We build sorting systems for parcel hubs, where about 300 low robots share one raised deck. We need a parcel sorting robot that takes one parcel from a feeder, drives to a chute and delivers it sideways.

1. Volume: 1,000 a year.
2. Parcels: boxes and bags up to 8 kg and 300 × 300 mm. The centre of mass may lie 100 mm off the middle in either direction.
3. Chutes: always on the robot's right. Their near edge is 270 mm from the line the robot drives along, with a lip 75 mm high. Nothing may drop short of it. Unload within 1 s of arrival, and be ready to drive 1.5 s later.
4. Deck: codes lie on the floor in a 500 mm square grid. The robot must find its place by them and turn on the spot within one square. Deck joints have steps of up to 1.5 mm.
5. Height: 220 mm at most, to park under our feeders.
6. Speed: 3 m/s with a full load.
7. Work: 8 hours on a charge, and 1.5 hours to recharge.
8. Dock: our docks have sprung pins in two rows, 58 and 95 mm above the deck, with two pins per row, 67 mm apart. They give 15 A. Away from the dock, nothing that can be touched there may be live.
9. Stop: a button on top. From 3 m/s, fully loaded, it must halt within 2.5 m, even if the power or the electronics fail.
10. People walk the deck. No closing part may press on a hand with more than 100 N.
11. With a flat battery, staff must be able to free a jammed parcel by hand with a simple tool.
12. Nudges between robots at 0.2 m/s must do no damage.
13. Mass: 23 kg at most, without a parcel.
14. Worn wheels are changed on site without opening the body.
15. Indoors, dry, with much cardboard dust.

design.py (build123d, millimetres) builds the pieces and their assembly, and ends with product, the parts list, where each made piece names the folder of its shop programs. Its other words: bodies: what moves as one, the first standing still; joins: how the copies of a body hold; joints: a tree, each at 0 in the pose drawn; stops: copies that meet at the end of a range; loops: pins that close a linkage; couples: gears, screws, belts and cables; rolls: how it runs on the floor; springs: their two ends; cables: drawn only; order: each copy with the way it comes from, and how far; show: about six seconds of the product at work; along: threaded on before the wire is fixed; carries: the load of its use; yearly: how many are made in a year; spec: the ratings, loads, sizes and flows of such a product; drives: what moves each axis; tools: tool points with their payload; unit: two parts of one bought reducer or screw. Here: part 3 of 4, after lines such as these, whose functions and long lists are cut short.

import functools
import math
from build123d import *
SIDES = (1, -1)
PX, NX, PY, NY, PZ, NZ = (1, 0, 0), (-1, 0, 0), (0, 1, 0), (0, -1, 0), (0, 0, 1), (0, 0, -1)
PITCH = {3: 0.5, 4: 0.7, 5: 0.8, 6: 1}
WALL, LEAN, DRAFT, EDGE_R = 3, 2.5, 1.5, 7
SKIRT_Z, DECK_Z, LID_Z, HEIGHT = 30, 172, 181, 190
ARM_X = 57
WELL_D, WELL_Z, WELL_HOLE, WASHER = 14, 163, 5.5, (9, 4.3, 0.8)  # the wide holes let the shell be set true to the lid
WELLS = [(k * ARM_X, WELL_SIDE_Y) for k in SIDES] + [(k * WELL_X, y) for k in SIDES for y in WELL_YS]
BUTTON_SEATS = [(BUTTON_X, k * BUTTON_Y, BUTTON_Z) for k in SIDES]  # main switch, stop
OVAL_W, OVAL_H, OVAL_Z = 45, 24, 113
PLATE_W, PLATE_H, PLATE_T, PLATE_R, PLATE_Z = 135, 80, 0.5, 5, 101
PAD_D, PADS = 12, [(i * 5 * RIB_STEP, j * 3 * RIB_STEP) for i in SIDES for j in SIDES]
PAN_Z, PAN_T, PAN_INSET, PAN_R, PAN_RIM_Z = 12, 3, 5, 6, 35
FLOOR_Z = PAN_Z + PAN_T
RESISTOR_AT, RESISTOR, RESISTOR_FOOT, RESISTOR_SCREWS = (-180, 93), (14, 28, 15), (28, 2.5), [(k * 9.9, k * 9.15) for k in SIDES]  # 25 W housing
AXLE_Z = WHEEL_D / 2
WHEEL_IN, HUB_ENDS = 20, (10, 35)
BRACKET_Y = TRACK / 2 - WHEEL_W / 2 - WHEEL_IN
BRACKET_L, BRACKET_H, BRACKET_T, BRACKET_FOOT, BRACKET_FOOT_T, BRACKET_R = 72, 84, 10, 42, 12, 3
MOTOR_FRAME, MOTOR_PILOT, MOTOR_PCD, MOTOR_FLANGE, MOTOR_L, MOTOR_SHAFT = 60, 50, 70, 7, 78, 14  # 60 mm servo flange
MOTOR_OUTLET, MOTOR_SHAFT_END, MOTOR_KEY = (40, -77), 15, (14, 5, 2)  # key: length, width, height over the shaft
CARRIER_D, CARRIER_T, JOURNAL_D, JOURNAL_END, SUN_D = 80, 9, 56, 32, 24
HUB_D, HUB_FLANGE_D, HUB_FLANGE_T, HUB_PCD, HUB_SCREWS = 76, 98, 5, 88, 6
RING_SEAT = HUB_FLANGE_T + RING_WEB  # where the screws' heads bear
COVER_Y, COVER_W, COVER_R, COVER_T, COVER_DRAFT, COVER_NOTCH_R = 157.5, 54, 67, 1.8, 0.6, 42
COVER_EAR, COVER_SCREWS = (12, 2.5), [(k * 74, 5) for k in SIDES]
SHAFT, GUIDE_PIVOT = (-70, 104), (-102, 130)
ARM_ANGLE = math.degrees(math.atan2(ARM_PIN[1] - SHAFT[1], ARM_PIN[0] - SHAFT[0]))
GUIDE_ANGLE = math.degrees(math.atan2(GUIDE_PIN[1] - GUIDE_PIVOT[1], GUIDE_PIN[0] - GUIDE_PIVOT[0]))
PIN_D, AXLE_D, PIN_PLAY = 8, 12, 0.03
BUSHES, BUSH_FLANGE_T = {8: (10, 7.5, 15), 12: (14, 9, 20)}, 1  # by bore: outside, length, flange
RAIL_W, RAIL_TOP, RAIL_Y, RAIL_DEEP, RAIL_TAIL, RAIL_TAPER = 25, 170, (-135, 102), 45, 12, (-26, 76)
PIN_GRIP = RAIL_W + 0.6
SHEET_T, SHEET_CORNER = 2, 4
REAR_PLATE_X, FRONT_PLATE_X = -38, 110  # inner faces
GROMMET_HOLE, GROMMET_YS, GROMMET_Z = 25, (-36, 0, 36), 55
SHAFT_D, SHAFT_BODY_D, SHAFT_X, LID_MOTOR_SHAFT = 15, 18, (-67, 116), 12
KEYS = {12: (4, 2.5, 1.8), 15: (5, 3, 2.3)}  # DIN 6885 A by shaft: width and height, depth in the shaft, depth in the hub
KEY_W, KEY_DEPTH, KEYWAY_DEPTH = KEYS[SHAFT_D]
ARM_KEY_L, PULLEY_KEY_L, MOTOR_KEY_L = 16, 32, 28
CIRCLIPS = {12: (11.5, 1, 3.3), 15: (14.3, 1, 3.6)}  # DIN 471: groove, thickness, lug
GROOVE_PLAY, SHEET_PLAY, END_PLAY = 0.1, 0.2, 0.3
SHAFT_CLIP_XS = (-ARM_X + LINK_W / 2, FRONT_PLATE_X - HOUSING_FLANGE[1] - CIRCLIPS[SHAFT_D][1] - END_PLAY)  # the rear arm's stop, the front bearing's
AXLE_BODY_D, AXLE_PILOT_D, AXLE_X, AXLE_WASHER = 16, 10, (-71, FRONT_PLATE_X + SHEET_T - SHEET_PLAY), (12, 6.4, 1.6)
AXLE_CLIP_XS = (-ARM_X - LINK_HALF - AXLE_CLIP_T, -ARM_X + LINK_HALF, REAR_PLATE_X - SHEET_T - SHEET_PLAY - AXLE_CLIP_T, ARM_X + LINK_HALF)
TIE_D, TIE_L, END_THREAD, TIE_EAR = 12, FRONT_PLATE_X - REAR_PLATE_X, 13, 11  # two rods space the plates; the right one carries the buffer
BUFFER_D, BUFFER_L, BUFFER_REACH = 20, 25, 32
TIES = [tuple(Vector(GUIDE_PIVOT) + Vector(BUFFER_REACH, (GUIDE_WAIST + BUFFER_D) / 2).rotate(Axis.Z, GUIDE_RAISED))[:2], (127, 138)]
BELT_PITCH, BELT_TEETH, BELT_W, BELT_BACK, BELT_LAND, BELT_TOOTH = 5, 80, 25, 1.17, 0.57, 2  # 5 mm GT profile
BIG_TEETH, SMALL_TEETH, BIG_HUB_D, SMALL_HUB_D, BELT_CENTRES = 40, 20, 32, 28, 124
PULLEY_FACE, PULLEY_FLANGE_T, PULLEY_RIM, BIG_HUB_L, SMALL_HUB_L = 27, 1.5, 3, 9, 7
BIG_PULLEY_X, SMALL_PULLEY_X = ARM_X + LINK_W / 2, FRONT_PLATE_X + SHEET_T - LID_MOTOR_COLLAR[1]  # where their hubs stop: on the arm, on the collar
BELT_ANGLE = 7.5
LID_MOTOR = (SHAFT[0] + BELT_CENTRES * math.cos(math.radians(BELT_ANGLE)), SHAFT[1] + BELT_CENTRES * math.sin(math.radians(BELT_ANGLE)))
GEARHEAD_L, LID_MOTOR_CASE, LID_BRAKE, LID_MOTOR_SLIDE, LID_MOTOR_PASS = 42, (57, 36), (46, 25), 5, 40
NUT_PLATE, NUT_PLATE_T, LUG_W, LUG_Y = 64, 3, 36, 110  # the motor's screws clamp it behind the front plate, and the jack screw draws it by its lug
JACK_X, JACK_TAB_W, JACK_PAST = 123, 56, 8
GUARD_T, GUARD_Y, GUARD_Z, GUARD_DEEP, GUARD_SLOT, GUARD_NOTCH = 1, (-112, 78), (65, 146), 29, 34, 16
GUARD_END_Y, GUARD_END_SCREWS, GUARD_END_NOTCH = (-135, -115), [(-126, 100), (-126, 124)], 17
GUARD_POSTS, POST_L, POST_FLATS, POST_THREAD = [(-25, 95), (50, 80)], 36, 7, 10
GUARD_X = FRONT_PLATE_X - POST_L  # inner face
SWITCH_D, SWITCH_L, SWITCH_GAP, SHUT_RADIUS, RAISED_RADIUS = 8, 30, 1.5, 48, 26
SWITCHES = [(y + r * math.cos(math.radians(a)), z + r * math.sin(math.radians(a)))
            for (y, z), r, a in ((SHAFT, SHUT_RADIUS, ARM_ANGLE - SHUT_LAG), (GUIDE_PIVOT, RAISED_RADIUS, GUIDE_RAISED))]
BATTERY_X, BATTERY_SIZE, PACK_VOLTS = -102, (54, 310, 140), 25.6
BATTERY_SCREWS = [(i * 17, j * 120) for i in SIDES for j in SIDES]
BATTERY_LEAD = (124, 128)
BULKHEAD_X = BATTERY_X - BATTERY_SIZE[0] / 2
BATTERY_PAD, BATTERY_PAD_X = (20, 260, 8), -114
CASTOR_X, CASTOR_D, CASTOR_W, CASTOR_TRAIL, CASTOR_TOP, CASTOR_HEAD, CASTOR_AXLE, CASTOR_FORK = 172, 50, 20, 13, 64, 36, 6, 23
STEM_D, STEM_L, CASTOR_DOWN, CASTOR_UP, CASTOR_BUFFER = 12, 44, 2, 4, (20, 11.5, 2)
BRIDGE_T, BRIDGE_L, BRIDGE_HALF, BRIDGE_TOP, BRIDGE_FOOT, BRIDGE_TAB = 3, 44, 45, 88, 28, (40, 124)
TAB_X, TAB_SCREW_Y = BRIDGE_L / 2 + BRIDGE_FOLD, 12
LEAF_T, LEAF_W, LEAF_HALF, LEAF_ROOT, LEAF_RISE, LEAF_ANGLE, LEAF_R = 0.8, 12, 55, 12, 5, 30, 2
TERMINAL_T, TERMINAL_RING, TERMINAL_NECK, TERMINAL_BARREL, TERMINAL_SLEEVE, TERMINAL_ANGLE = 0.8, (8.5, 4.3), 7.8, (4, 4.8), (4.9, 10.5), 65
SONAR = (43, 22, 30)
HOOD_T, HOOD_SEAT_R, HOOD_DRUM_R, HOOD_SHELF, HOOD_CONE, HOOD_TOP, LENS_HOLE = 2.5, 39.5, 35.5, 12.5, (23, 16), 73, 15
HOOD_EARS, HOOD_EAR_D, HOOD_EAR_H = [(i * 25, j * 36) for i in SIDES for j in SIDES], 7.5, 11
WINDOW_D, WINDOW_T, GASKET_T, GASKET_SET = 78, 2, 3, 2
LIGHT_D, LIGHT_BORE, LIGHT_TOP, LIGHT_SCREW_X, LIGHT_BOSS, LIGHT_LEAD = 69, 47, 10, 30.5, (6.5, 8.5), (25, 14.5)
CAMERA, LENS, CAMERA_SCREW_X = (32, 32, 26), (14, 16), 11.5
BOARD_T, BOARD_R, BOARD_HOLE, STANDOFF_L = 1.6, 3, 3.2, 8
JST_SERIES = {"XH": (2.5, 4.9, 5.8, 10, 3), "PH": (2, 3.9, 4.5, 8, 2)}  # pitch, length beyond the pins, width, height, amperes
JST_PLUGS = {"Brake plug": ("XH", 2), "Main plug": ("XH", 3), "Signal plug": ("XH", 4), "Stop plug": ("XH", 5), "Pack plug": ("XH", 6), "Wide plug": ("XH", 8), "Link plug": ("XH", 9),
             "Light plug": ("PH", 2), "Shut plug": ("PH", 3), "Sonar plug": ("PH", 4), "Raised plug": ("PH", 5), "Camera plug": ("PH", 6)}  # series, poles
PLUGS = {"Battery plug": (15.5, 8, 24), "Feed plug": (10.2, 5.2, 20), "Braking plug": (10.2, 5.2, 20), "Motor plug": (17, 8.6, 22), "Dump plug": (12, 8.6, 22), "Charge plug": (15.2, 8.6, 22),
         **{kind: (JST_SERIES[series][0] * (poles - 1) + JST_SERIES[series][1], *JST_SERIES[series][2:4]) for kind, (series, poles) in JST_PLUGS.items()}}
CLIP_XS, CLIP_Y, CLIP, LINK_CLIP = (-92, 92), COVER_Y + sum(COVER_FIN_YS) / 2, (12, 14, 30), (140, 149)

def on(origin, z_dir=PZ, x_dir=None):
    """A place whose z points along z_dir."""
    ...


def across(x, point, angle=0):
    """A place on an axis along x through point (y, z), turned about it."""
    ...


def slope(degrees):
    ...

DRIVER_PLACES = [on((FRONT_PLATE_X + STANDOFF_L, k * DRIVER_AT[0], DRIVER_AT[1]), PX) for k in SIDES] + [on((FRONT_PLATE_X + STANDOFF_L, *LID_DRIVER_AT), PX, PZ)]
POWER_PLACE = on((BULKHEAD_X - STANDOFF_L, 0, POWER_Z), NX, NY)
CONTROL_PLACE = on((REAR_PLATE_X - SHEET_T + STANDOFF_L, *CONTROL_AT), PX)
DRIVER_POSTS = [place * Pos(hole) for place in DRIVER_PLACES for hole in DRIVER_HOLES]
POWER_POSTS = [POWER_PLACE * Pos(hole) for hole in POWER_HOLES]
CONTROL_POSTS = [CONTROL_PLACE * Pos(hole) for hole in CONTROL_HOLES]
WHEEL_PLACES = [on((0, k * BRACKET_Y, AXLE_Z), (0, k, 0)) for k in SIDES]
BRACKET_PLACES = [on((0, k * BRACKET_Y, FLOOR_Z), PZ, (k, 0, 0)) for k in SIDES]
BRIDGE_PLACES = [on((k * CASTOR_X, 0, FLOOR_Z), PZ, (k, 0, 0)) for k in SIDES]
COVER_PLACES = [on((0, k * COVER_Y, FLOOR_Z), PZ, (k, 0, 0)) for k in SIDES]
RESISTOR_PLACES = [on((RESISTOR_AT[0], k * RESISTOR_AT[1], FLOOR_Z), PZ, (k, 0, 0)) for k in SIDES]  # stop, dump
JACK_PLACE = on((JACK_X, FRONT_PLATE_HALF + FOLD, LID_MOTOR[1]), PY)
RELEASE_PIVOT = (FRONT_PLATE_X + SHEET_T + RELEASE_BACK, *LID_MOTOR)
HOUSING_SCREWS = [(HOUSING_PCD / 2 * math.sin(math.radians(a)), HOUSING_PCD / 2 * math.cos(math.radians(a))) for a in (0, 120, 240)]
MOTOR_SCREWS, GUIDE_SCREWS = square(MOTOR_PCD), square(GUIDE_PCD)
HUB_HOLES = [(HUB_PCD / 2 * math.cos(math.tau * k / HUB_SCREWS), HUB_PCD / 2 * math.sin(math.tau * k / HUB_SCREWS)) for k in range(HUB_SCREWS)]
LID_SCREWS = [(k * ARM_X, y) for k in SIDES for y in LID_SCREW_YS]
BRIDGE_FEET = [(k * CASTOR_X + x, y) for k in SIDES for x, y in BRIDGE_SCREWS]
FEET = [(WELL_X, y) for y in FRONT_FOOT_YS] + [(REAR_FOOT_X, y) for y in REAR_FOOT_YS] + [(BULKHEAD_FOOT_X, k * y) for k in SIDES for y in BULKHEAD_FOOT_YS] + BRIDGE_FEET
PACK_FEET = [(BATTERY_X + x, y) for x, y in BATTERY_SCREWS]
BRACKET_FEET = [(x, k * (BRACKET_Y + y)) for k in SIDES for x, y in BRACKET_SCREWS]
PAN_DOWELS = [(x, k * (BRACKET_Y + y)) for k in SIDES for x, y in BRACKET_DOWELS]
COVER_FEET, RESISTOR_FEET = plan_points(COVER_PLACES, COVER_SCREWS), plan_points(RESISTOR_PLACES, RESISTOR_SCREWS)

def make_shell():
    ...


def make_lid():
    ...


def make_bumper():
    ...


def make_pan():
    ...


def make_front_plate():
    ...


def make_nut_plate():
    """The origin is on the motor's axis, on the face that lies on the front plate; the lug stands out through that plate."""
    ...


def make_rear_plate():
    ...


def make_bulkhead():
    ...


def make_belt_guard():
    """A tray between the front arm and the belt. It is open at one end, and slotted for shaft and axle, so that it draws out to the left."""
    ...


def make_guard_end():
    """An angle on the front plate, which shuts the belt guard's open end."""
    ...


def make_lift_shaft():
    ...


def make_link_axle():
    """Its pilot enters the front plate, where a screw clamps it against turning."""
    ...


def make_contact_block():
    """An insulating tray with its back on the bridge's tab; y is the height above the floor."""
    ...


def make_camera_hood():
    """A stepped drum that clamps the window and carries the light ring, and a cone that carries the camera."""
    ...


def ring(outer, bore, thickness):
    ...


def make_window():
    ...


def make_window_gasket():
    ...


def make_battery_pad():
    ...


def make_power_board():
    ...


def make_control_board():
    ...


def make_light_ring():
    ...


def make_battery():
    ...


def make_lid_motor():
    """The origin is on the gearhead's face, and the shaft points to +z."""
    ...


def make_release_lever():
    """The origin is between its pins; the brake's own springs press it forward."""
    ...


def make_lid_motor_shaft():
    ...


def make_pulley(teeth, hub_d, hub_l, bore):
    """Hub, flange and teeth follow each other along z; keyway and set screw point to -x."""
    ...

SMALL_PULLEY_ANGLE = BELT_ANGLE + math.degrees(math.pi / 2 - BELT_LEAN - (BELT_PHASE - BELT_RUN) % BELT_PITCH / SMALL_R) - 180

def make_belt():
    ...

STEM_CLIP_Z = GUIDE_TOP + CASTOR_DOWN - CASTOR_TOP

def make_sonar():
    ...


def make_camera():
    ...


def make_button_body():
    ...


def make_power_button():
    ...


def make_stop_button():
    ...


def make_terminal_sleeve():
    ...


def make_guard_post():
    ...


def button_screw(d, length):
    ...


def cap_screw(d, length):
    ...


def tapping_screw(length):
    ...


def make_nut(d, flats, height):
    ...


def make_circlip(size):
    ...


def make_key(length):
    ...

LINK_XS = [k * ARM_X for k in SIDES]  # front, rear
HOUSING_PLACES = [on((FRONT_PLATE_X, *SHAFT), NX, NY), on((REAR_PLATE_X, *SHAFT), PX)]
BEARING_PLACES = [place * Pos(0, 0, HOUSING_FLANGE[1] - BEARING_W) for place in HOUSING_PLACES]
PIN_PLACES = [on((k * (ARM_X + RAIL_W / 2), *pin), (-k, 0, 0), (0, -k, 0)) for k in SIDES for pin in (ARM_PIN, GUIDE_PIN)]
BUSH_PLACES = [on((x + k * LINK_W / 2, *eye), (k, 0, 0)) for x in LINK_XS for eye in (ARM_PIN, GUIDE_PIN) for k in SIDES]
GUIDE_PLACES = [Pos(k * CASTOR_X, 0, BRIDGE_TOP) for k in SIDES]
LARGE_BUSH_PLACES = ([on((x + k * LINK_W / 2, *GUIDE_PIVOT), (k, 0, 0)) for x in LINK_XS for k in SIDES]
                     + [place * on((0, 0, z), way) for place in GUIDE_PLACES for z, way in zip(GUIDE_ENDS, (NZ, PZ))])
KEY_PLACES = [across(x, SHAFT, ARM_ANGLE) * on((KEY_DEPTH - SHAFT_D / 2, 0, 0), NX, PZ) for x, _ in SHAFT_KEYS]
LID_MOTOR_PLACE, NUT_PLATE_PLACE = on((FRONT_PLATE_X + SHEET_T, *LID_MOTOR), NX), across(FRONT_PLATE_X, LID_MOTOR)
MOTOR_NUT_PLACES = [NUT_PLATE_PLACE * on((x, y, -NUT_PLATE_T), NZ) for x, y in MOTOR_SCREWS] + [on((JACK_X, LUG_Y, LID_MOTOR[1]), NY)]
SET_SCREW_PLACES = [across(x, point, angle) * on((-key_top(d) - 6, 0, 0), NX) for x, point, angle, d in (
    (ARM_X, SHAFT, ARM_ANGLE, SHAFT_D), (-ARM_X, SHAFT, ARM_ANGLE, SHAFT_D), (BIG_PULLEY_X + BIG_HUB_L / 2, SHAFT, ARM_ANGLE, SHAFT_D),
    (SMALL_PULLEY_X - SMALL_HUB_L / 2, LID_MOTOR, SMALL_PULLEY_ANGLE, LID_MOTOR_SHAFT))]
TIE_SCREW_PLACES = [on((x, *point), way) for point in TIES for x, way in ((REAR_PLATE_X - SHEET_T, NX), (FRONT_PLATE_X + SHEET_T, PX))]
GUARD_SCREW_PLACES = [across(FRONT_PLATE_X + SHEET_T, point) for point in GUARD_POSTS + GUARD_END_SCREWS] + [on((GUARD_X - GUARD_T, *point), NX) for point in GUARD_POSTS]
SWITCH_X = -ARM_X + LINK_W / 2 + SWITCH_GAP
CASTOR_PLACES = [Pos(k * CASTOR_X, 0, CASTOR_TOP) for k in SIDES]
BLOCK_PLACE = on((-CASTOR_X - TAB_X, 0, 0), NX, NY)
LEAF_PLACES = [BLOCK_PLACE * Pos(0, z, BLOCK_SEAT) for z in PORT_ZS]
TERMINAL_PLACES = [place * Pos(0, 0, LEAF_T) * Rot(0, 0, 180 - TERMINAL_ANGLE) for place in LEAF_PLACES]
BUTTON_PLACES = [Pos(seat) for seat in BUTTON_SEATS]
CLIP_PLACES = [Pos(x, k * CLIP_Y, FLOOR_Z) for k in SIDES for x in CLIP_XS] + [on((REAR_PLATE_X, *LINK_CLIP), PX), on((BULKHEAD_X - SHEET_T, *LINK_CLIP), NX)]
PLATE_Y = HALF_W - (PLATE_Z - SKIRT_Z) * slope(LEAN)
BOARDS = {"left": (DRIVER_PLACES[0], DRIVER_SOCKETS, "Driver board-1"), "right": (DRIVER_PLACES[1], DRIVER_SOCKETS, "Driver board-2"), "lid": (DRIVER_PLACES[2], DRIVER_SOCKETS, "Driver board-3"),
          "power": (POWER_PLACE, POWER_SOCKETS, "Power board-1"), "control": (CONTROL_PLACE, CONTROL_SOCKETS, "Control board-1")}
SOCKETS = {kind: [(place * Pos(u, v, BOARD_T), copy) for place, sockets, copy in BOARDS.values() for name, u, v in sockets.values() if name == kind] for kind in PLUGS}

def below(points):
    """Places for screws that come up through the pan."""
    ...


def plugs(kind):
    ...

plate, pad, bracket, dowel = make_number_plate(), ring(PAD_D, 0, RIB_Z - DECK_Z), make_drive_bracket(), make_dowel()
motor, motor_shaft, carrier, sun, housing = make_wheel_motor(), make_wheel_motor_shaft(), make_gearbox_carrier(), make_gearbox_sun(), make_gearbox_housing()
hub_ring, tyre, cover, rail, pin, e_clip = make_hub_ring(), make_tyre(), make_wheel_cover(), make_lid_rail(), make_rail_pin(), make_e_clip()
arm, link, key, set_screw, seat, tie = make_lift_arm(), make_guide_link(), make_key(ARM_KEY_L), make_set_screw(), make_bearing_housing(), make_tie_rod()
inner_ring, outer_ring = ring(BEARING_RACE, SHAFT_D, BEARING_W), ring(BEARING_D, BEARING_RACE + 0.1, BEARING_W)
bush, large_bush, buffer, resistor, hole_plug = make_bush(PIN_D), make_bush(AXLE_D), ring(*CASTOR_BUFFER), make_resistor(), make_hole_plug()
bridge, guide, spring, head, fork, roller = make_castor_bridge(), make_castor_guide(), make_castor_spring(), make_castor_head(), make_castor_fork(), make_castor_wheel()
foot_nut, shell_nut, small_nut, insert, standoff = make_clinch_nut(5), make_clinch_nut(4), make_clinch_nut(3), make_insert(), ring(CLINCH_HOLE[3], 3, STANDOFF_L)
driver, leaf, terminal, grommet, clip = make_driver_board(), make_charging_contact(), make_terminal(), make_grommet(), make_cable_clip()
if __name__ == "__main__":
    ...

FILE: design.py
    switch, switch_nut, button_nut = ring(SWITCH_D, 0, SWITCH_L), make_nut(SWITCH_D, 13, 4), make_nut(22, 25, 3)
    washer, post, sleeve = ring(*WASHER), make_guard_post(), make_terminal_sleeve()
    circlip = {size: make_circlip(size) for size in CIRCLIPS}
    posts = DRIVER_POSTS + CONTROL_POSTS + POWER_POSTS
    assembly = Compound(children=[
        Location() * make_pan(),  # Pan-1
        Location() * make_bumper(),  # Bumper-1
        Location() * make_shell(),  # Shell-1
        Location() * make_lid(),  # Lid-1
        *[on((0, k * PLATE_Y, PLATE_Z), (0, k, slope(LEAN))) * plate for k in SIDES],  # Number plate
        *[Pos(x, y, DECK_Z) * pad for x, y in PADS],  # Lid pad
        *[Pos(x, y, WELL_Z + WALL) * washer for x, y in WELLS],  # Shell washer
        *[Pos(x, y, WELL_Z + WALL + WASHER[2]) * button_screw(4, 8) for x, y in WELLS],  # Shell screw
        *[on((x, y, WELL_Z - SHEET_T), NZ) * shell_nut for x, y in WELLS],  # Shell nut
        BUTTON_PLACES[0] * make_button_body(),  # Main switch-1
        BUTTON_PLACES[0] * make_power_button(),  # Main switch button-1
        BUTTON_PLACES[0] * Pos(0, 0, -WALL - 4) * button_nut,  # Main switch nut-1
        BUTTON_PLACES[1] * make_button_body(),  # Stop switch-1
        BUTTON_PLACES[1] * make_stop_button(),  # Stop button-1
        BUTTON_PLACES[1] * Pos(0, 0, -WALL - 4) * button_nut,  # Stop switch nut-1
        *[place * bracket for place in BRACKET_PLACES],  # Drive bracket
        *[Pos(x, y, PAN_Z) * dowel for x, y in PAN_DOWELS],  # Dowel
        *[place * button_screw(6, 12) for place in below(BRACKET_FEET)],  # Bracket screw
        *[place * motor for place in WHEEL_PLACES],  # Wheel motor
        *[place * motor_shaft for place in WHEEL_PLACES],  # Wheel motor shaft
        *[place * carrier for place in WHEEL_PLACES],  # Gearbox carrier
        *[place * sun for place in WHEEL_PLACES],  # Gearbox sun
        *[place * housing for place in WHEEL_PLACES],  # Gearbox housing
        *[place * on((x, y, -BRACKET_T - MOTOR_FLANGE), NZ) * cap_screw(5, 25) for place in WHEEL_PLACES for x, y in MOTOR_SCREWS],  # Motor screw
        *[place * Pos(0, 0, WHEEL_IN) * hub_ring for place in WHEEL_PLACES],  # Hub ring
        *[place * Pos(0, 0, WHEEL_IN) * tyre for place in WHEEL_PLACES],  # Tyre
        *[place * Pos(x, y, WHEEL_IN + RING_SEAT) * cap_screw(4, 12) for place in WHEEL_PLACES for x, y in HUB_HOLES],  # Hub screw
        *[place * cover for place in COVER_PLACES],  # Wheel cover
        *[place * shell_nut for place in below(COVER_FEET)],  # Cover nut
        *[Pos(x, y, FLOOR_Z + COVER_EAR[1]) * button_screw(4, 8) for x, y in COVER_FEET],  # Cover screw
        *[place * hole_plug for place in below(LID_SCREWS)],  # Hole plug
        Location() * make_front_plate(),  # Front plate-1
        Location() * make_rear_plate(),  # Rear plate-1
        Location() * make_bulkhead(),  # Bulkhead-1
        *[Pos(x, y, FLOOR_Z + (BRIDGE_T if (x, y) in BRIDGE_FEET else SHEET_T)) * foot_nut for x, y in FEET],  # Foot nut
        *[place * button_screw(5, 10) for place in below(FEET + PACK_FEET)],  # Foot screw
        *[across(FRONT_PLATE_X, (y, GROMMET_Z)) * grommet for y in GROMMET_YS],  # Grommet
        *[place * seat for place in HOUSING_PLACES],  # Bearing housing
        *[place * on((x, y, -SHEET_T), NZ) * button_screw(4, 6) for place in HOUSING_PLACES for x, y in HOUSING_SCREWS],  # Housing screw
        *[place * outer_ring for place in BEARING_PLACES],  # Bearing outer ring
        *[place * inner_ring for place in BEARING_PLACES],  # Bearing inner ring
        across(0, SHAFT, ARM_ANGLE) * make_lift_shaft(),  # Lift shaft-1
        *[place * key for place in KEY_PLACES[:2]],  # Key
        KEY_PLACES[2] * make_key(PULLEY_KEY_L),  # Pulley key-1
        *[across(x, SHAFT) * circlip[SHAFT_D] for x in SHAFT_CLIP_XS],  # Circlip 15
        *[across(x, SHAFT, ARM_ANGLE) * arm for x in LINK_XS],  # Lift arm
        *[place * set_screw for place in SET_SCREW_PLACES],  # Set screw
        across(BIG_PULLEY_X, SHAFT, ARM_ANGLE) * make_pulley(BIG_TEETH, BIG_HUB_D, BIG_HUB_L, SHAFT_D),  # Shaft pulley-1
        across(SMALL_PULLEY_X, LID_MOTOR, SMALL_PULLEY_ANGLE) * Rot(180, 0, 0) * make_pulley(SMALL_TEETH, SMALL_HUB_D, SMALL_HUB_L, LID_MOTOR_SHAFT),  # Motor pulley-1
        across((BIG_PULLEY_X + BIG_HUB_L + SMALL_PULLEY_X - SMALL_HUB_L) / 2, SHAFT, BELT_ANGLE) * make_belt(),  # Belt-1
        LID_MOTOR_PLACE * make_lid_motor(),  # Lid motor-1
        LID_MOTOR_PLACE * Rot(0, 0, -SMALL_PULLEY_ANGLE) * make_lid_motor_shaft(),  # Lid motor shaft-1
        Pos(RELEASE_PIVOT) * make_release_lever(),  # Release lever-1
        *[LID_MOTOR_PLACE * on((x, y, -GEARHEAD_L), NZ) * cap_screw(5, 50) for x, y in MOTOR_SCREWS],  # Lid motor screw
        NUT_PLATE_PLACE * make_nut_plate(),  # Nut plate-1
        *[place * foot_nut for place in MOTOR_NUT_PLACES],  # Motor nut
        JACK_PLACE * cap_screw(5, 50),  # Jack screw-1
        on((JACK_X, LUG_Y + NUT_PLATE_T, LID_MOTOR[1]), PY) * make_nut(5, 8, 4.7),  # Jack nut-1
        *[across(REAR_PLATE_X, point) * tie for point in TIES],  # Tie rod
        *[place * button_screw(6, 12) for place in TIE_SCREW_PLACES],  # Tie screw
        across(ARM_X - BUFFER_L / 2, TIES[0]) * ring(BUFFER_D, TIE_D + 0.05, BUFFER_L),  # Link buffer-1
        Location() * make_belt_guard(),  # Belt guard-1
        *[across(GUARD_X, point) * post for point in GUARD_POSTS],  # Guard post
        Location() * make_guard_end(),  # Guard end-1
        *[on((FRONT_PLATE_X - GUARD_T, *point), NX) * shell_nut for point in GUARD_END_SCREWS],  # Guard nut
        *[place * button_screw(4, 6) for place in GUARD_SCREW_PLACES],  # Guard screw
        across(0, GUIDE_PIVOT) * make_link_axle(),  # Link axle-1
        across(FRONT_PLATE_X + SHEET_T, GUIDE_PIVOT) * ring(*AXLE_WASHER),  # Axle washer-1
        across(FRONT_PLATE_X + SHEET_T + AXLE_WASHER[2], GUIDE_PIVOT) * button_screw(6, 12),  # Axle screw-1
        *[across(x, GUIDE_PIVOT, -90) * circlip[AXLE_D] for x in AXLE_CLIP_XS],  # Circlip 12
        *[across(x, GUIDE_PIVOT, GUIDE_ANGLE) * link for x in LINK_XS],  # Guide link
        *[place * bush for place in BUSH_PLACES],  # Bush
        *[place * large_bush for place in LARGE_BUSH_PLACES],  # Large bush
        *[Pos(x, 0, RAIL_TOP) * rail for x in LINK_XS],  # Lid rail
        *[place * pin for place in PIN_PLACES],  # Rail pin

        *[place * Pos(0, 0, PIN_GRIP + 0.02) * Rot(0, 0, 180) * e_clip for place in PIN_PLACES],  # Pin clip
        *[on((x, y, RAIL_TOP), NZ) * insert for x, y in LID_SCREWS],  # Lid insert
        *[on((x, y, RAIL_TOP - SHEET_T), NZ) * button_screw(4, 8) for x, y in LID_SCREWS],  # Lid screw
        *[across(SWITCH_X, point) * switch for point in SWITCHES],  # Lid switch
        *[across(x, point) * switch_nut for point in SWITCHES for x in (REAR_PLATE_X, REAR_PLATE_X - SHEET_T - 4)],  # Switch nut
        Pos(BATTERY_X, 0, FLOOR_Z) * make_battery(),  # Battery-1
        Pos(BATTERY_PAD_X, 0, WELL_Z - SHEET_T) * make_battery_pad(),  # Battery pad-1
        *[place * bridge for place in BRIDGE_PLACES],  # Castor bridge
        *[place * guide for place in GUIDE_PLACES],  # Castor guide
        *[place * on((x, y, -BRIDGE_T), NZ) * button_screw(4, 8) for place in GUIDE_PLACES for x, y in GUIDE_SCREWS],  # Guide screw
        *[place * buffer for place in CASTOR_PLACES],  # Castor buffer
        CASTOR_PLACES[0] * spring,  # Front spring-1
        CASTOR_PLACES[1] * spring,  # Rear spring-1
        *[place * head for place in CASTOR_PLACES],  # Castor head
        *[place * fork for place in CASTOR_PLACES],  # Castor fork
        *[place * roller for place in CASTOR_PLACES],  # Castor wheel
        *[place * Pos(0, 0, STEM_CLIP_Z) * circlip[STEM_D] for place in CASTOR_PLACES],  # Circlip 12
        on((CASTOR_X + TAB_X, 0, OVAL_Z), PX) * make_sonar(),  # Ultrasonic sensor-1
        BLOCK_PLACE * make_contact_block(),  # Contact block-1
        *[on((i * (CASTOR_X + TAB_X - BRIDGE_T), j * TAB_SCREW_Y, OVAL_Z), (-i, 0, 0)) * button_screw(4, 8) for i in SIDES for j in SIDES],  # Tab screw
        *[place * insert for place in LEAF_PLACES + [BLOCK_PLACE * on((k * TAB_SCREW_Y, OVAL_Z, 0), NZ) for k in SIDES]],  # Block insert
        *[place * leaf for place in LEAF_PLACES],  # Charging contact
        *[place * terminal for place in TERMINAL_PLACES],  # Ring terminal
        *[place * sleeve for place in TERMINAL_PLACES],  # Terminal sleeve
        *[place * Pos(0, 0, LEAF_T + TERMINAL_T) * button_screw(4, 8) for place in LEAF_PLACES],  # Contact screw
        Pos(0, 0, FLOOR_Z) * make_camera_hood(),  # Camera hood-1
        Pos(0, 0, FLOOR_Z) * make_window_gasket(),  # Window gasket-1
        Pos(0, 0, FLOOR_Z + GASKET_SET) * make_window(),  # Window-1
        *[place * tapping_screw(9.5) for place in below(HOOD_EARS)],  # Hood screw
        on((0, 0, FLOOR_Z + LIGHT_TOP), NZ) * make_light_ring(),  # Light ring-1
        *[on((k * LIGHT_SCREW_X, 0, FLOOR_Z + LIGHT_TOP - BOARD_T), NZ) * tapping_screw(9.5) for k in SIDES],  # Light screw
        Pos(0, 0, FLOOR_Z + HOOD_TOP) * make_camera(),  # Camera-1
        *[on((k * CAMERA_SCREW_X, 0, FLOOR_Z + HOOD_TOP - HOOD_T), NZ) * button_screw(3, 8) for k in SIDES],  # Camera screw
        *[place * driver for place in DRIVER_PLACES],  # Driver board
        CONTROL_PLACE * make_control_board(),  # Control board-1
        POWER_PLACE * make_power_board(),  # Power board-1
        *[place * Pos(0, 0, -STANDOFF_L) * standoff for place in posts],  # Standoff
        *[place * Pos(0, 0, BOARD_T) * button_screw(3, 8) for place in posts],  # Board screw
        *plugs("Battery plug"),  # Battery plug
        *plugs("Feed plug"),  # Feed plug
        *plugs("Motor plug"),  # Motor plug
        *plugs("Signal plug"),  # Signal plug
        *plugs("Wide plug"),  # Wide plug
        *plugs("Brake plug"),  # Brake plug
        *plugs("Braking plug"),  # Braking plug
        *plugs("Dump plug"),  # Dump plug
        *plugs("Charge plug"),  # Charge plug
        *plugs("Main plug"),  # Main plug
        *plugs("Stop plug"),  # Stop plug
        *plugs("Pack plug"),  # Pack plug
        *plugs("Link plug"),  # Link plug
        *plugs("Light plug"),  # Light plug
        *plugs("Shut plug"),  # Shut plug
        *plugs("Sonar plug"),  # Sonar plug
        *plugs("Raised plug"),  # Raised plug
        *plugs("Camera plug"),  # Camera plug
        RESISTOR_PLACES[0] * resistor,  # Stop resistor-1
        RESISTOR_PLACES[1] * resistor,  # Dump resistor-1
        *[place * small_nut for place in below(RESISTOR_FEET)],  # Resistor nut
        *[Pos(x, y, FLOOR_Z + RESISTOR_FOOT[1]) * button_screw(3, 8) for x, y in RESISTOR_FEET],  # Resistor screw
        *[place * clip for place in CLIP_PLACES],  # Cable clip
    ])


# ---------------------------------------------------------------- harness


def socket(board_name, name, out, aside=0):
    """The back of a plug, and the corner that lies out from it."""
    place, sockets, _ = BOARDS[board_name]
    kind, u, v = sockets[name]
    return [tuple((place * Pos(u + aside, v, BOARD_T + PLUGS[kind][2] + h)).position) for h in (0, out)]


def cable(d, colour, *corners):
    """A cable on the chassis, straight from corner to corner and bent at each to three diameters."""
    points = [Vector(corner) for corner in corners]
    ways = [(b - a).normalized() for a, b in zip(points, points[1:])]
    through = [(points[0], ways[0])]
    for corner, before, after in zip(points[1:], ways, ways[1:]):
        back = 3.1 * d * slope(before.get_angle(after) / 2)
        through += [(corner - before * back, before), (corner + after * back, after)]
    through.append((points[-1], ways[-1]))
    through = [stop for stop, following in zip(through, through[1:]) if (stop[0] - following[0]).length > 1] + through[-1:]
    return {"d": d, "finish": f"{colour} rubber", "through": [["chassis", [round(v, 2) for v in at], [round(v, 3) for v in way]] for at, way in through]}


def pair(d, colours, *corners):
    """Two leads side by side, out and back."""
    points, leads = [Vector(corner) for corner in corners], []
    for k, colour in zip(SIDES, colours):
        aside = Vector(1, 2, -1.2) * k
        ends = [at + aside.project_to_plane(Plane((0, 0, 0), z_dir=toward - at)) for at, toward in (points[:2], points[:-3:-1])]
        leads.append(cable(d, colour, ends[0], *[at + aside for at in points[1:-1]], ends[1]))
    return leads


def into(board_name, name, out, aside=0):
    return socket(board_name, name, out, aside)[::-1]


RUN_Z, RUN_PITCH = 21, 5.2


def along_side(k, lane, layer):
    """A run from rear to front: through a clip, over the wheel cover between its fins, and through the other clip. Lane 1 is the outer one, layer 0 the lower."""
    y, z, r = k * (CLIP_Y + lane * RUN_PITCH / 2), RUN_Z + layer * RUN_PITCH, COVER_R + (layer + 0.6) * RUN_PITCH
    half = [(1.2 * CLIP_XS[1], z), (r, z), (r, AXLE_Z + r * slope(22.5)), (r * slope(22.5), AXLE_Z + r)]
    return [(-x, y, z) for x, z in half] + [(x, y, z) for x, z in half[::-1]]


def service_loop(x, lane):
    """Slack that lets the shell be lifted off and set down beside the robot, and the run from there along the right side."""
    return [(x, -56, 137), (x, -56, 45), (x, -89, 45), (x, -89, 140), (x - 20, -116, 140), (x - 20, -116, RUN_Z), (147 + 3 * lane, -152 - 3 * lane, RUN_Z), *along_side(-1, lane, 0)[::-1]]


def from_motor(k, z, x):
    y = k * (BRACKET_Y + MOTOR_OUTLET[1])
    return [(MOTOR_OUTLET[0], y, z), (x, y, z)]


def from_terminal(place):
    return [tuple((place * Pos(TERMINAL_NECK + TERMINAL_SLEEVE[1] + out, 0, TERMINAL_BARREL[0] / 2)).position) for out in (0, 8)]


def from_switch(point):
    return [(SWITCH_X + SWITCH_L + out, *point) for out in (0, 11)]


def from_battery(k, out):
    return [(BULKHEAD_X - x, k * BATTERY_LEAD[0], BATTERY_LEAD[1]) for x in (8, out)]


def from_button(seat, out):
    return [(*seat[:2], seat[2] - 30 - z) for z in (0, out)]


def to_resistor(k):
    (x, y), z = RESISTOR_AT, FLOOR_Z + 10
    return [(x + 5, k * 60, 80), (x, k * (y - RESISTOR[1]), z), (x, k * (y - RESISTOR[1] / 2), z)]


def from_lid_motor(x):
    return [(x, y, LID_MOTOR[1]) for y in (LID_MOTOR[0] - LID_MOTOR_CASE[0] / 2, 10)]


# Supply rails
#   Pack 25.6 V, 20 Ah: battery lead (2 x 2.5 mm2, XT60), then the 20 A fuse on the power board. Its protection board and thermistor report over the pack lead.
#   Drive 25.6 V, 19 A peak: through two relays in series to each driver (2 x 1.5 mm2, XT30). Each coil lies behind the main switch and its own NC contact of the stop button.
#     The stop relay closes first and fills the drivers' capacitors through 10 ohms; the main relay follows 0.1 s later. The controller reads the rail, and so sees a welded contact.
#     A comparator drops both relays under 19 V, which is more than the 15.4 V that coasting wheels give back when fuse or pack has opened.
#     Without its coil (stop, main switch, fuse, pack or controller) the stop relay lays the 0.47 ohm stop resistor across the rail. The wheel motors feed it through the
#     bridges' diodes, 10 A each at first, which halts 28 kg from 3 m/s in about 2 m without firmware; the lid's brake falls in.
#     Above 31.7 V a chopper switches in the 2.2 ohm dump resistor, which takes 450 W of braking when the pack won't. If the chopper sticks, the controller drops the relays,
#     and failing that the resistor's own T3.15 A fuse opens in 1 s, at 290 of its 500 J.
#   Logic 12 V and 5 V, 1 A each: converters on the power board, behind the main switch, and over the link to the controller; they stay on in a stop.
#   Charge 29.2 V, 15 A: from the contacts (2.5 mm2) through an ideal diode to the pack. The contacts are dead outside the dock, and a flat pack charges with the logic off.
# Loads and inputs
#   Wheel motors, 5.5 A and 12 A peak in the phases: drivers 1 and 2, a phase cable and an encoder cable each. Lid motor, 3.5 A and 4.3 A peak: driver 3 likewise. None has a fan.
#   Lid brake, 0.2 A to release: the brake socket of driver 3, which is dead under 18 V. That socket is spare on drivers 1 and 2.
#   Stop and dump resistors: a twin lead (2 x 1 mm2) each, and on the power board a socket that takes no other plug.
#   Drivers: CAN from the controller, which lies in the middle of the bus; the last plug at each end holds the terminator.
#   Camera, light ring, ultrasonic sensor, lid shut and lid raised: a socket each on the controller, no two alike.
#   Main switch with its lamp (3 x 0.34 mm2, 3 poles) and stop button (4 x 0.34 mm2, a pair for each contact, 5 poles): a sheathed cable and a socket each on the power board.
CABLES = [
    cable(6, "red", *from_battery(-1, 54), *into("power", "battery", 20.4)),
    cable(3.5, "grey", *from_battery(1, 33), *into("power", "pack", 13.4)),
    cable(3.5, "black", *from_terminal(TERMINAL_PLACES[0]), (-213, 74, 79), (-186, 74, 90), *into("power", "charge", 14, -3.8)),
    cable(3.5, "red", *from_terminal(TERMINAL_PLACES[1]), (-213, 66, 116), *into("power", "charge", 22, 3.8)),
    cable(5, "red", *socket("power", "left", 18), (-176, 112, 70), (-140, 163, 30), *along_side(1, 0, 0), (150, 150, 50), (152, 150, 104), (158, 129, 112), *into("left", "feed", 18)),
    cable(5, "red", *socket("power", "right", 19), (-170, -112, 60), (-140, -158, 36), *along_side(-1, -1, 1), (156, -148, 42), *into("right", "feed", 18)),
    cable(5, "red", *socket("power", "lid", 27), (-176, -118, 74), (-142, -163, 42), *along_side(-1, 1, 1), (135, -168, 54), (162, -140, 105), *into("lid", "feed", 18)),
    cable(5.5, "orange", *from_motor(1, 59, 135), (168, 85, 62), *into("left", "motor", 26)),
    cable(5.5, "orange", *from_motor(-1, 59, 135), (164, -62, 59), *into("right", "motor", 24)),
    cable(4, "green", *from_motor(1, 52.5, 132), *into("left", "encoder", 17)),
    cable(4, "green", *from_motor(-1, 52.5, 134), (144, -100, 48), *into("right", "encoder", 14)),
    cable(5, "orange", *from_lid_motor(167), *into("lid", "motor", 25)),
    cable(4, "green", *from_lid_motor(185), *into("lid", "encoder", 12)),
    cable(3, "blue", (195, LID_MOTOR[0], LID_MOTOR[1] + LID_BRAKE[0] / 2), (195, LID_MOTOR[0], 157), *into("lid", "brake", 16)),
    cable(4, "white", *socket("power", "stop resistor", 14), *to_resistor(1)),
    cable(4, "white", *socket("power", "dump resistor", 14), *to_resistor(-1)),
    cable(5, "grey", *socket("control", "link", 22), *[(x, y, LINK_CLIP[1]) for x, y in ((-14, 114), (-14, 170), (-100, 170), (-150, 160), (-150, 124), (-167, 104))], *into("power", "link", 19)),
    cable(4, "violet", *socket("control", "left bus", 60), (44, 50, 82), (60, 31, 64), (85, 31, 55), (138, 31, 55), (150, 70, 40), *into("left", "bus in", 22)),
    cable(4, "violet", *socket("control", "right bus", 62), (42, 10, 80), (55, -31, 55), (138, -31, 55), (150, -70, 40), *into("right", "bus in", 22)),
    cable(4, "violet", *socket("right", "bus out", 13), (148, -74, 60), (148, -60, 114), *into("lid", "bus in", 18)),
    cable(4, "grey", *socket("control", "sonar", 56), (34, 10, 62), (55, 0, GROMMET_Z), (141, 0, GROMMET_Z), (143, -12, 100), (185, -42, OVAL_Z), (208, -42, OVAL_Z), (208, -SONAR[0] / 2, OVAL_Z)),
    *pair(1.5, ("red", "black"), (*LIGHT_LEAD, FLOOR_Z + LIGHT_TOP), (*LIGHT_LEAD, 122), (-4, 52, 122), *into("control", "light", 16)),
    cable(4, "grey", (6, -6, FLOOR_Z + HOOD_TOP + CAMERA[2]), (6, -6, 148), (6, 20, 148), *into("control", "camera", 28.4)),
    cable(3, "black", *from_switch(SWITCHES[0]), (-6, SWITCHES[0][0], 134), *into("control", "shut", 15)),
    cable(3, "black", *from_switch(SWITCHES[1]), *into("control", "raised", 17)),
    cable(4.5, "blue", *from_button(BUTTON_SEATS[0], 16.5), *service_loop(192, -1), (-142, -159, RUN_Z), (-174, -134, RUN_Z), (-174, -130, 150), *into("power", "main", 28)),
    cable(5, "yellow", *from_button(BUTTON_SEATS[1], 16.5), *service_loop(202, 1), (-142, -165, RUN_Z), (-164, -149, RUN_Z), (-164, -144, 150), *into("power", "stop", 18)),
]


# ---------------------------------------------------------------- product


def copies(name, *numbers):
    return [f"{name}-{n}" for n in numbers]


def span(name, first, last):
    return copies(name, *range(first, last + 1))


def made(name, material, finish, **more):
    return {name: {"folder": name.lower().replace(" ", "_"), "material": material, "finish": finish, **more}}


def unit(name, material, finish, grams, **more):
    return {"bought": name, "material": material, "finish": finish, "grams": grams, **more}


def thread(d, start, end, pitch=None, male=False):
    return {"male": male, "d": d, "pitch": pitch or PITCH[d], "from": list(start), "to": list(end)}


def tapped(d, points, z0, z1):
    return [thread(d, (x, y, z0), (x, y, z1)) for x, y in points]


def pulley(teeth, hub_d, hub_l, bore, grams):
    z = hub_l / 2
    return unit(f"timing pulley 5GT, {teeth} teeth, {BELT_W} mm belt, one flange, bore {bore}, keyway", "aluminium 6061", "aluminium", grams,
                threads=[thread(5, (-bore / 2 - KEYS[bore][2], 0, z), (-hub_d / 2, 0, z))])


def bush_unit(bore, grams):
    outer, length, flange_d = BUSHES[bore]
    return unit(f"flanged plain bush {bore} x {outer} x {length}, flange {flange_d}, plastic", "filled pa6 with solid lubricant", "dark grey plastic", grams)


def key_unit(length, grams):
    return unit(f"parallel key DIN6885 A {KEY_W} x {KEY_W} x {length}, steel C45", "steel C45", "bright steel", grams)


def resistor_unit(ohms):
    return unit(f"aluminium-housed wirewound resistor {ohms} ohm, 25 W, 500 J pulse, with twin lead", "aluminium", "#c8a040 paint", 16)


def jst_unit(series, poles):
    return unit(f"JST {series} {poles}-pole board socket with plug, {JST_SERIES[series][4]} A", "PA6", "white plastic", round((poles + 1) * {"XH": 0.12, "PH": 0.06}[series], 1))


def circlip_unit(size, grams):
    groove_d, t, _ = CIRCLIPS[size]
    return unit(f"shaft circlip DIN 471 {size} x {t}, groove {groove_d} x {t + GROOVE_PLAY:.1f}", "spring steel", "blackened spring steel", grams, flexible=True)


def button_unit(prefix, button, name, finish):
    return {prefix: unit(name, "stainless steel 304", "black steel", 28, threads=[thread(22, (0, 0, 0), (0, 0, -16), 1, True)]),
            button: unit(name, "PC", finish, 3),
            f"{prefix} nut": unit(name, "brass", "nickel", 5, threads=[thread(22, (0, 0, 0), (0, 0, 3), 1)])}


def put(names, way=PZ, travel=30):
    return {"put": [names] if isinstance(names, str) else names, "from": list(way), "travel": travel}


def first(*names):
    return {"put": list(names)}


def group(name, *steps):
    return {"group": name, "steps": list(steps)}


def hinge(name, parent, at, axis, **more):
    return {"name": name, "type": "hinge", "on": parent, "moves": name, "at": list(at), "axis": list(axis), **more}


def slide(name, at, axis, limits, **more):
    return {"name": name, "type": "slide", "on": "chassis", "moves": name, "at": list(at), "axis": list(axis), "range": limits, **more}


def plugs_on(board_copy):
    return [f"{kind}-{n + 1}" for kind, places in SOCKETS.items() for n, (_, copy) in enumerate(places) if copy == board_copy]


def fit_board(board_copy, numbers, way):
    """A board takes its sockets, then goes onto its standoffs."""
    return [group(board_copy.lower(), first(board_copy), put(plugs_on(board_copy), way)), put(f"@{board_copy.lower()}", way, 40), put(span("Board screw", *numbers), way)]


def wheel_unit(n, k):
    out, inward = (0, k, 0), (0, -k, 0)
    return [group(f"wheel {n}", first(f"Hub ring-{n}"), {"put": [f"Tyre-{n}"], "in_place": "poured"}),  # the tyre is injected round the primed ring
            group(f"wheel unit {n}", first(f"Drive bracket-{n}"), put(span("Dowel", 2 * n - 1, 2 * n), NZ),
                  put([f"Gearbox {part}-{n}" for part in ("carrier", "sun", "housing")], out), put([f"Wheel motor-{n}", f"Wheel motor shaft-{n}"], inward, 60),
                  put(span("Motor screw", 4 * n - 3, 4 * n), inward, 100), put(f"@wheel {n}", out, 40), put(span("Hub screw", 6 * n - 5, 6 * n), out, 40)),
            put(f"@wheel unit {n}", PZ, 60), put(span("Bracket screw", 4 * n - 3, 4 * n), NZ), put(f"Wheel cover-{n}", PZ, 120), put(span("Cover screw", 2 * n - 1, 2 * n), PZ, 120)]


def castor_unit(n, end, *load):
    return [group(f"guide {n}", first(f"Castor guide-{n}"), put(f"Large bush-{2 * n + 3}", NZ), put(f"Large bush-{2 * n + 4}")),
            group(f"swivel {n}", first(*[f"Castor {part}-{n}" for part in ("head", "fork", "wheel")]), put(f"Castor buffer-{n}", PZ, 50)),
            group(f"castor {n}", first(f"Castor bridge-{n}"), put(span("Foot nut", 9 + 4 * n, 12 + 4 * n), PZ, 80), put(f"@guide {n}", PZ, 60), put(span("Guide screw", 4 * n - 3, 4 * n), NZ, 80),
                  put(f"{end} spring-1", NZ, 80), put(f"@swivel {n}", NZ, 110), put(f"Circlip 12-{n + 4}"), *load),
            put(f"@castor {n}", PZ, 180), put(span("Foot screw", 9 + 4 * n, 12 + 4 * n), NZ)]


def bushed(link, *eyes):
    """A link takes a bush from each side, in each of its eyes."""
    return group(link.lower(), first(link), put([f"{name}-{n}" for name, n in eyes], PX), put([f"{name}-{n + 1}" for name, n in eyes], NX))


def bearing_unit(n, way):
    return [group(f"bearing {n}", first(f"Bearing housing-{n}"), put([f"Bearing outer ring-{n}", f"Bearing inner ring-{n}"], way)),
            put(f"@bearing {n}", way), put(span("Housing screw", 3 * n - 2, 3 * n), [-v for v in way])]


ORANGE, BLACK = "#e8720a plastic", "black plastic"
WHEEL_MOTOR = "brushless servo motor 60 mm, 24 V 100 W, 0.32 N m, 3000 rpm, Hall sensors and 2500-line encoder"
GEARBOX = "planetary hub gearbox 6:1 with turning housing, two sealed bearings and lip seal"
GEARMOTOR = "brushless gear motor 60 mm, 24 V 60 W, 50:1, 7.6 N m, 60 rpm, with encoder and spring-applied brake 0.3 N m, 24 V 5 W, with hand release"
CASTOR = "swivel castor for driven vehicles, 50 x 20 polyurethane on ball bearings, stem 12 x 44 with circlip groove, 40 kg, 20 kg at 11 km/h"
TERMINAL = "crimp ring terminal M4, blue, 1.5-2.5 mm2"
WHEELS = list(zip(("left", "right"), (1, 2), SIDES))
CASTORS = list(zip(("front", "rear"), (1, 2), SIDES))
SET_SCREW_WAYS = [tuple(place.z_axis.direction) for place in SET_SCREW_PLACES]
KEY_WAY = SET_SCREW_WAYS[0]
PAYLOAD_KG = 8

product = {
    "name": "Parcel sorting robot",
    "yearly": 1000,
    "pieces": {
        **made("Shell", "ABS", ORANGE), **made("Lid", "ABS", ORANGE), **made("Bumper", "foam", "black rubber"), **made("Number plate", "PC", "#1d2533 plastic"),
        **made("Pan", "aluminium 5052-H32", "black paint"), **made("Drive bracket", "aluminium 6061-T6", "aluminium"),
        **made("Hub ring", "aluminium 6061-T6", "aluminium"), **made("Tyre", "TPU", "#c8501e rubber"),
        **made("Front plate", "steel DC01", "zinc steel"), **made("Rear plate", "steel DC01", "zinc steel"), **made("Bulkhead", "aluminium 5052-H32", "aluminium"),
        **made("Bearing housing", "free-cutting steel 11SMnPb30", "blackened steel"), **made("Lift shaft", "steel C45", "blackened steel"), **made("Link axle", "steel C45", "blackened steel"),
        **made("Lift arm", "aluminium 6061-T6", "black paint"), **made("Guide link", "aluminium 6061-T6", "black paint"),
        **made("Lid rail", "steel DC01", "black paint"), **made("Rail pin", "stainless steel 303", "stainless steel"),
        **made("Castor bridge", "mild steel S235", "zinc steel"), **made("Castor guide", "free-cutting steel 11SMnPb30", "blackened steel"),
        **made("Tie rod", "aluminium 6061-T6", "aluminium"), **made("Nut plate", "mild steel S235", "zinc steel"), **made("Wheel cover", "ABS", BLACK),
        **made("Front spring", "spring steel", "spring steel"), **made("Rear spring", "spring steel", "spring steel"),
        **made("Belt guard", "steel DC01", "zinc steel"), **made("Guard end", "steel DC01", "zinc steel"),
        **made("Contact block", "PA6-GF30 V0", BLACK), **made("Charging contact", "phosphor bronze", "nickel", flexible=True),
        **made("Camera hood", "ABS", BLACK), **made("Window", "acrylic", "clear"), **made("Window gasket", "foam", "black rubber"), **made("Battery pad", "foam", "black rubber"),
        **made("Driver board", "FR4", "green plastic"), **made("Control board", "FR4", "green plastic"), **made("Power board", "FR4", "green plastic"), **made("Light ring", "FR4", "green plastic"),
        "Wheel motor": unit(WHEEL_MOTOR, "aluminium", "black paint", 790),
        "Wheel motor shaft": unit(WHEEL_MOTOR, "steel", "steel", 110),
        "Gearbox carrier": unit(GEARBOX, "steel", "steel", 420, threads=tapped(5, MOTOR_SCREWS, 0, CARRIER_T)),
        "Gearbox sun": unit(GEARBOX, "steel", "steel", 60),
        "Gearbox housing": unit(GEARBOX, "steel", "dark grey paint", 470, threads=tapped(4, HUB_HOLES, WHEEL_IN + HUB_FLANGE_T, WHEEL_IN)),
        "Lid motor": unit(GEARMOTOR, "aluminium", "black paint", 1090),
        "Lid motor shaft": unit(GEARMOTOR, "steel", "steel", 75),
        "Release lever": unit(GEARMOTOR, "steel", "zinc steel", 29),
        "Shaft pulley": pulley(BIG_TEETH, BIG_HUB_D, BIG_HUB_L, SHAFT_D, 220),
        "Motor pulley": pulley(SMALL_TEETH, SMALL_HUB_D, SMALL_HUB_L, LID_MOTOR_SHAFT, 52),
        "Belt": unit("timing belt 5GT, 25 wide, endless, 400 long, 80 teeth, working pull 700 N", "rubber", "black rubber", 34, flexible=True),
        "Link buffer": unit("polyurethane tube spring 20 x 12 x 25, 90 Shore A", "TPU", "#c8501e rubber", 6),
        "Castor buffer": unit("flat rubber washer 20 x 11.5 x 2, NBR 70 Shore A", "rubber NBR", "black rubber", 0.5),
        "Stop resistor": resistor_unit(0.47), "Dump resistor": resistor_unit(2.2),
        "Hole plug": unit("hole plug 10 mm, flat head 13, panel 0.8 to 3.2", "pa66", BLACK, 0.48),
        "Battery": unit("LiFePO4 battery pack 8S, 25.6 V 20 Ah, 40 A, with protection board and thermistor", "ABS", "#2a4d8f plastic", 4600, threads=tapped(5, BATTERY_SCREWS, 0, 10)),
        "Castor head": unit(CASTOR, "zinc steel", "zinc steel", 70),
        "Castor fork": unit(CASTOR, "zinc steel", "zinc steel", 70),
        "Castor wheel": unit(CASTOR, "TPU", "grey rubber", 42),
        "Ultrasonic sensor": unit("ultrasonic obstacle sensor 40 kHz, 5 V 0.1 W, 3 m", "ABS", BLACK, 25, threads=tapped(4, [(k * TAB_SCREW_Y, 0) for k in SIDES], 0, 9)),
        "Camera": unit("code-reading camera, global shutter, 120 frames a second, M12 lens, serial output, 12 V 2 W", "aluminium", "dark grey paint", 60, threads=tapped(3, [(k * CAMERA_SCREW_X, 0) for k in SIDES], 0, 8)),
        "Lid switch": unit("inductive proximity sensor M8 x 1, 4 mm on all metals (factor 1), NPN open collector, 12 V 0.1 W", "brass", "nickel", 12,
                           threads=[thread(SWITCH_D, (0, 0, 0), (0, 0, SWITCH_L), 1, True)]),
        **button_unit("Main switch", "Main switch button", "panel push button 22 mm, latching, 5 A, lit green 24 V", "#d8f060 plastic"),
        **button_unit("Stop switch", "Stop button", "emergency stop button 22 mm, low fluted 25 mm head, latching, twist to release, 2 NC, 5 A", "#c81e14 plastic"),
        "Battery plug": unit("XT60 board socket with plug, 60 A", "PA6", "yellow plastic", 7),
        "Feed plug": unit("XT30 male board socket with female plug, 15 A, 30 A peak", "PA6", "yellow plastic", 2),
        "Motor plug": unit("keyed 3-pole board socket with plug, 5.08 pitch, 12 A", "PA6", "#3f9b4f plastic", 6),
        "Braking plug": unit("XT30 female board socket with male plug, 15 A, 30 A peak", "PA6", "yellow plastic", 2),
        "Dump plug": unit("keyed 2-pole board socket with plug, 5.08 pitch, high-current type, 16 A", "PA6", "#3f9b4f plastic", 4),
        "Charge plug": unit("keyed 2-pole board socket with plug, 7.62 pitch, high-current type, 16 A", "PA6", "#3f9b4f plastic", 5),
        **{kind: jst_unit(*size) for kind, size in JST_PLUGS.items()},
        "Ring terminal": unit(TERMINAL, "copper, tinned", "tin", 0.74), "Terminal sleeve": unit(TERMINAL, "pvc", "blue plastic", 0.09),
        "Cable clip": unit("self-adhesive wire saddle 12 x 14 x 30", "PA6", "white plastic", 1.7),
        "Guard post": unit(f"hexagon standoff M4 x {POST_L}, female-female, {POST_FLATS} across flats, brass", "brass", "brass", 11.3,
                           threads=tapped(4, [(0, 0)], 0, POST_THREAD) + tapped(4, [(0, 0)], POST_L, POST_L - POST_THREAD)),
        "Grommet": unit("rubber grommet for a 25 mm hole, 25 x 19, 2 mm panel", "rubber", "black rubber", 3, flexible=True),
        "Lid pad": unit("self-adhesive rubber pad 12 x 1.5, clear", "rubber", "clear", 0.2),
        "Bush": bush_unit(PIN_D, 0.45), "Large bush": bush_unit(AXLE_D, 0.77),
        "Key": key_unit(ARM_KEY_L, 2.9), "Pulley key": key_unit(PULLEY_KEY_L, 6.1),
        "Circlip 12": circlip_unit(12, 0.496), "Circlip 15": circlip_unit(15, 0.7),
        **{name: {"bought": size} for name, size in {
            "Shell screw": "ISO7380 M4x8", "Shell washer": "ISO7089 M4", "Shell nut": "CLINCH M4", "Guard screw": "ISO7380 M4x6", "Guard nut": "CLINCH M4",
            "Dowel": "ISO2338 5x12", "Bracket screw": "ISO7380 M6x12", "Motor screw": "ISO4762 M5x25", "Hub screw": "ISO4762 M4x12",
            "Foot nut": "CLINCH M5", "Foot screw": "ISO7380 M5x10", "Housing screw": "ISO7380 M4x6", "Bearing outer ring": "BEARING 6002", "Bearing inner ring": "BEARING 6002",
            "Lid motor screw": "ISO4762 M5x50", "Jack screw": "ISO4762 M5x50", "Jack nut": "ISO4032 M5", "Motor nut": "CLINCH M5", "Tie screw": "ISO7380 M6x12", "Axle screw": "ISO7380 M6x12", "Axle washer": "ISO7089 M6",
            "Guide screw": "ISO7380 M4x8", "Cover screw": "ISO7380 M4x8", "Cover nut": "CLINCH M4", "Resistor screw": "ISO7380 M3x8", "Resistor nut": "CLINCH M3",
            "Set screw": "ISO4026 M5x6", "Pin clip": "DIN6799 6", "Lid insert": "INSERT M4x6", "Lid screw": "ISO7380 M4x8", "Switch nut": "ISO4035 M8x1",
            "Tab screw": "ISO7380 M4x8", "Block insert": "INSERT M4x6", "Contact screw": "ISO7380 M4x8", "Hood screw": "TAPPING 2.9x9.5", "Light screw": "TAPPING 2.9x9.5",
            "Camera screw": "ISO7380 M3x8", "Standoff": "STANDOFF M3x8", "Board screw": "ISO7380 M3x8"}.items()},
    },
    "bodies": {
        "chassis": ["Pan-1"],
        **{f"{side} wheel": [f"Gearbox housing-{n}", f"Hub ring-{n}", f"Tyre-{n}", *span("Hub screw", 6 * n - 5, 6 * n)] for side, n, k in WHEELS},
        **{f"{side} rotor": [f"Wheel motor shaft-{n}", f"Gearbox sun-{n}"] for side, n, k in WHEELS},
        "lift": ["Lift shaft-1", "Shaft pulley-1", "Pulley key-1", *span("Circlip 15", 1, 2), *span("Lift arm", 1, 2), *span("Key", 1, 2), *span("Set screw", 1, 3), *span("Bearing inner ring", 1, 2),
                 *copies("Bush", 1, 2, 5, 6)],
        "lid": ["Lid-1", *span("Lid rail", 1, 2), *span("Lid insert", 1, 4), *span("Lid screw", 1, 4), *span("Rail pin", 1, 4), *span("Pin clip", 1, 4)],
        "front link": ["Guide link-1", *span("Bush", 3, 4), *span("Large bush", 1, 2)],
        "rear link": ["Guide link-2", *span("Bush", 7, 8), *span("Large bush", 3, 4)],
        "lid motor": ["Lid motor shaft-1", "Motor pulley-1", "Set screw-4"],
        **{f"{end} castor": [f"Castor head-{n}", f"Castor buffer-{n}", f"Circlip 12-{n + 4}"] for end, n, k in CASTORS},
        **{f"{end} swivel": [f"Castor fork-{n}"] for end, n, k in CASTORS},
        **{f"{end} roller": [f"Castor wheel-{n}"] for end, n, k in CASTORS},
        "brake release": ["Release lever-1"],
        "main switch": ["Main switch button-1"],
        "stop button": ["Stop button-1"],
    },
    "joins": [
        ["Bumper-1", "Pan-1", "glue"], ["Battery pad-1", "Bulkhead-1", "glue"], ["Link buffer-1", "Tie rod-1", "glue"],
        *[[name, "Shell-1", "glue"] for name in span("Number plate", 1, 2) + span("Lid pad", 1, 4)],
        *[[name, "Pan-1", "glue"] for name in span("Cable clip", 1, 4)], ["Cable clip-5", "Rear plate-1", "glue"], ["Cable clip-6", "Bulkhead-1", "glue"],
        *[[name, "Front plate-1", "snap"] for name in span("Grommet", 1, 3)],
        *[[name, "Front plate-1", "press"] for name in span("Foot nut", 1, 4) + copies("Shell nut", 1, 3, 4) + span("Standoff", 1, 12)],
        *[[name, "Rear plate-1", "press"] for name in span("Foot nut", 5, 8) + ["Shell nut-2"] + span("Standoff", 13, 16)],
        *[[name, "Bulkhead-1", "press"] for name in span("Foot nut", 9, 12) + span("Shell nut", 5, 6) + span("Standoff", 17, 22)],
        *[[name, "Pan-1", "press"] for name in span("Cover nut", 1, 4) + span("Resistor nut", 1, 4)],
        *[[name, "Pan-1", "snap"] for name in span("Hole plug", 1, 4)],
        *[[name, "Nut plate-1", "press"] for name in span("Motor nut", 1, 5)],
        *[[name, "Guard end-1", "press"] for name in span("Guard nut", 1, 2)],
        *[[name, f"Castor bridge-{n}", "press"] for n in (1, 2) for name in span("Foot nut", 9 + 4 * n, 12 + 4 * n)],
        *[[name, f"Drive bracket-{n}", "press"] for n in (1, 2) for name in span("Dowel", 2 * n - 1, 2 * n)],
        # The knurled inserts are pushed in hot, and the plastic sets round them
        *[[name, "Lid-1", "press"] for name in span("Lid insert", 1, 4)],
        *[[name, "Contact block-1", "press"] for name in span("Block insert", 1, 4)],
        *[[name, f"Lift arm-{n}", "press"] for n in (1, 2) for name in span("Bush", 4 * n - 3, 4 * n - 2)],
        *[[name, f"Guide link-{n}", "press"] for n in (1, 2) for name in span("Bush", 4 * n - 1, 4 * n) + span("Large bush", 2 * n - 1, 2 * n)],
        *[[name, f"Castor guide-{n}", "press"] for n in (1, 2) for name in span("Large bush", 2 * n + 3, 2 * n + 4)],
        *[[f"Bearing outer ring-{n}", f"Bearing housing-{n}", "press"] for n in (1, 2)],
        # The inner rings are a push fit on the ground journals, against shoulder and circlip
        *[[f"Bearing inner ring-{n}", "Lift shaft-1", "press"] for n in (1, 2)],
        *[[f"Tyre-{n}", f"Hub ring-{n}", "overmould"] for n in (1, 2)],
        *[[name, copy, "solder"] for _, _, copy in BOARDS.values() for name in plugs_on(copy)],
    ],
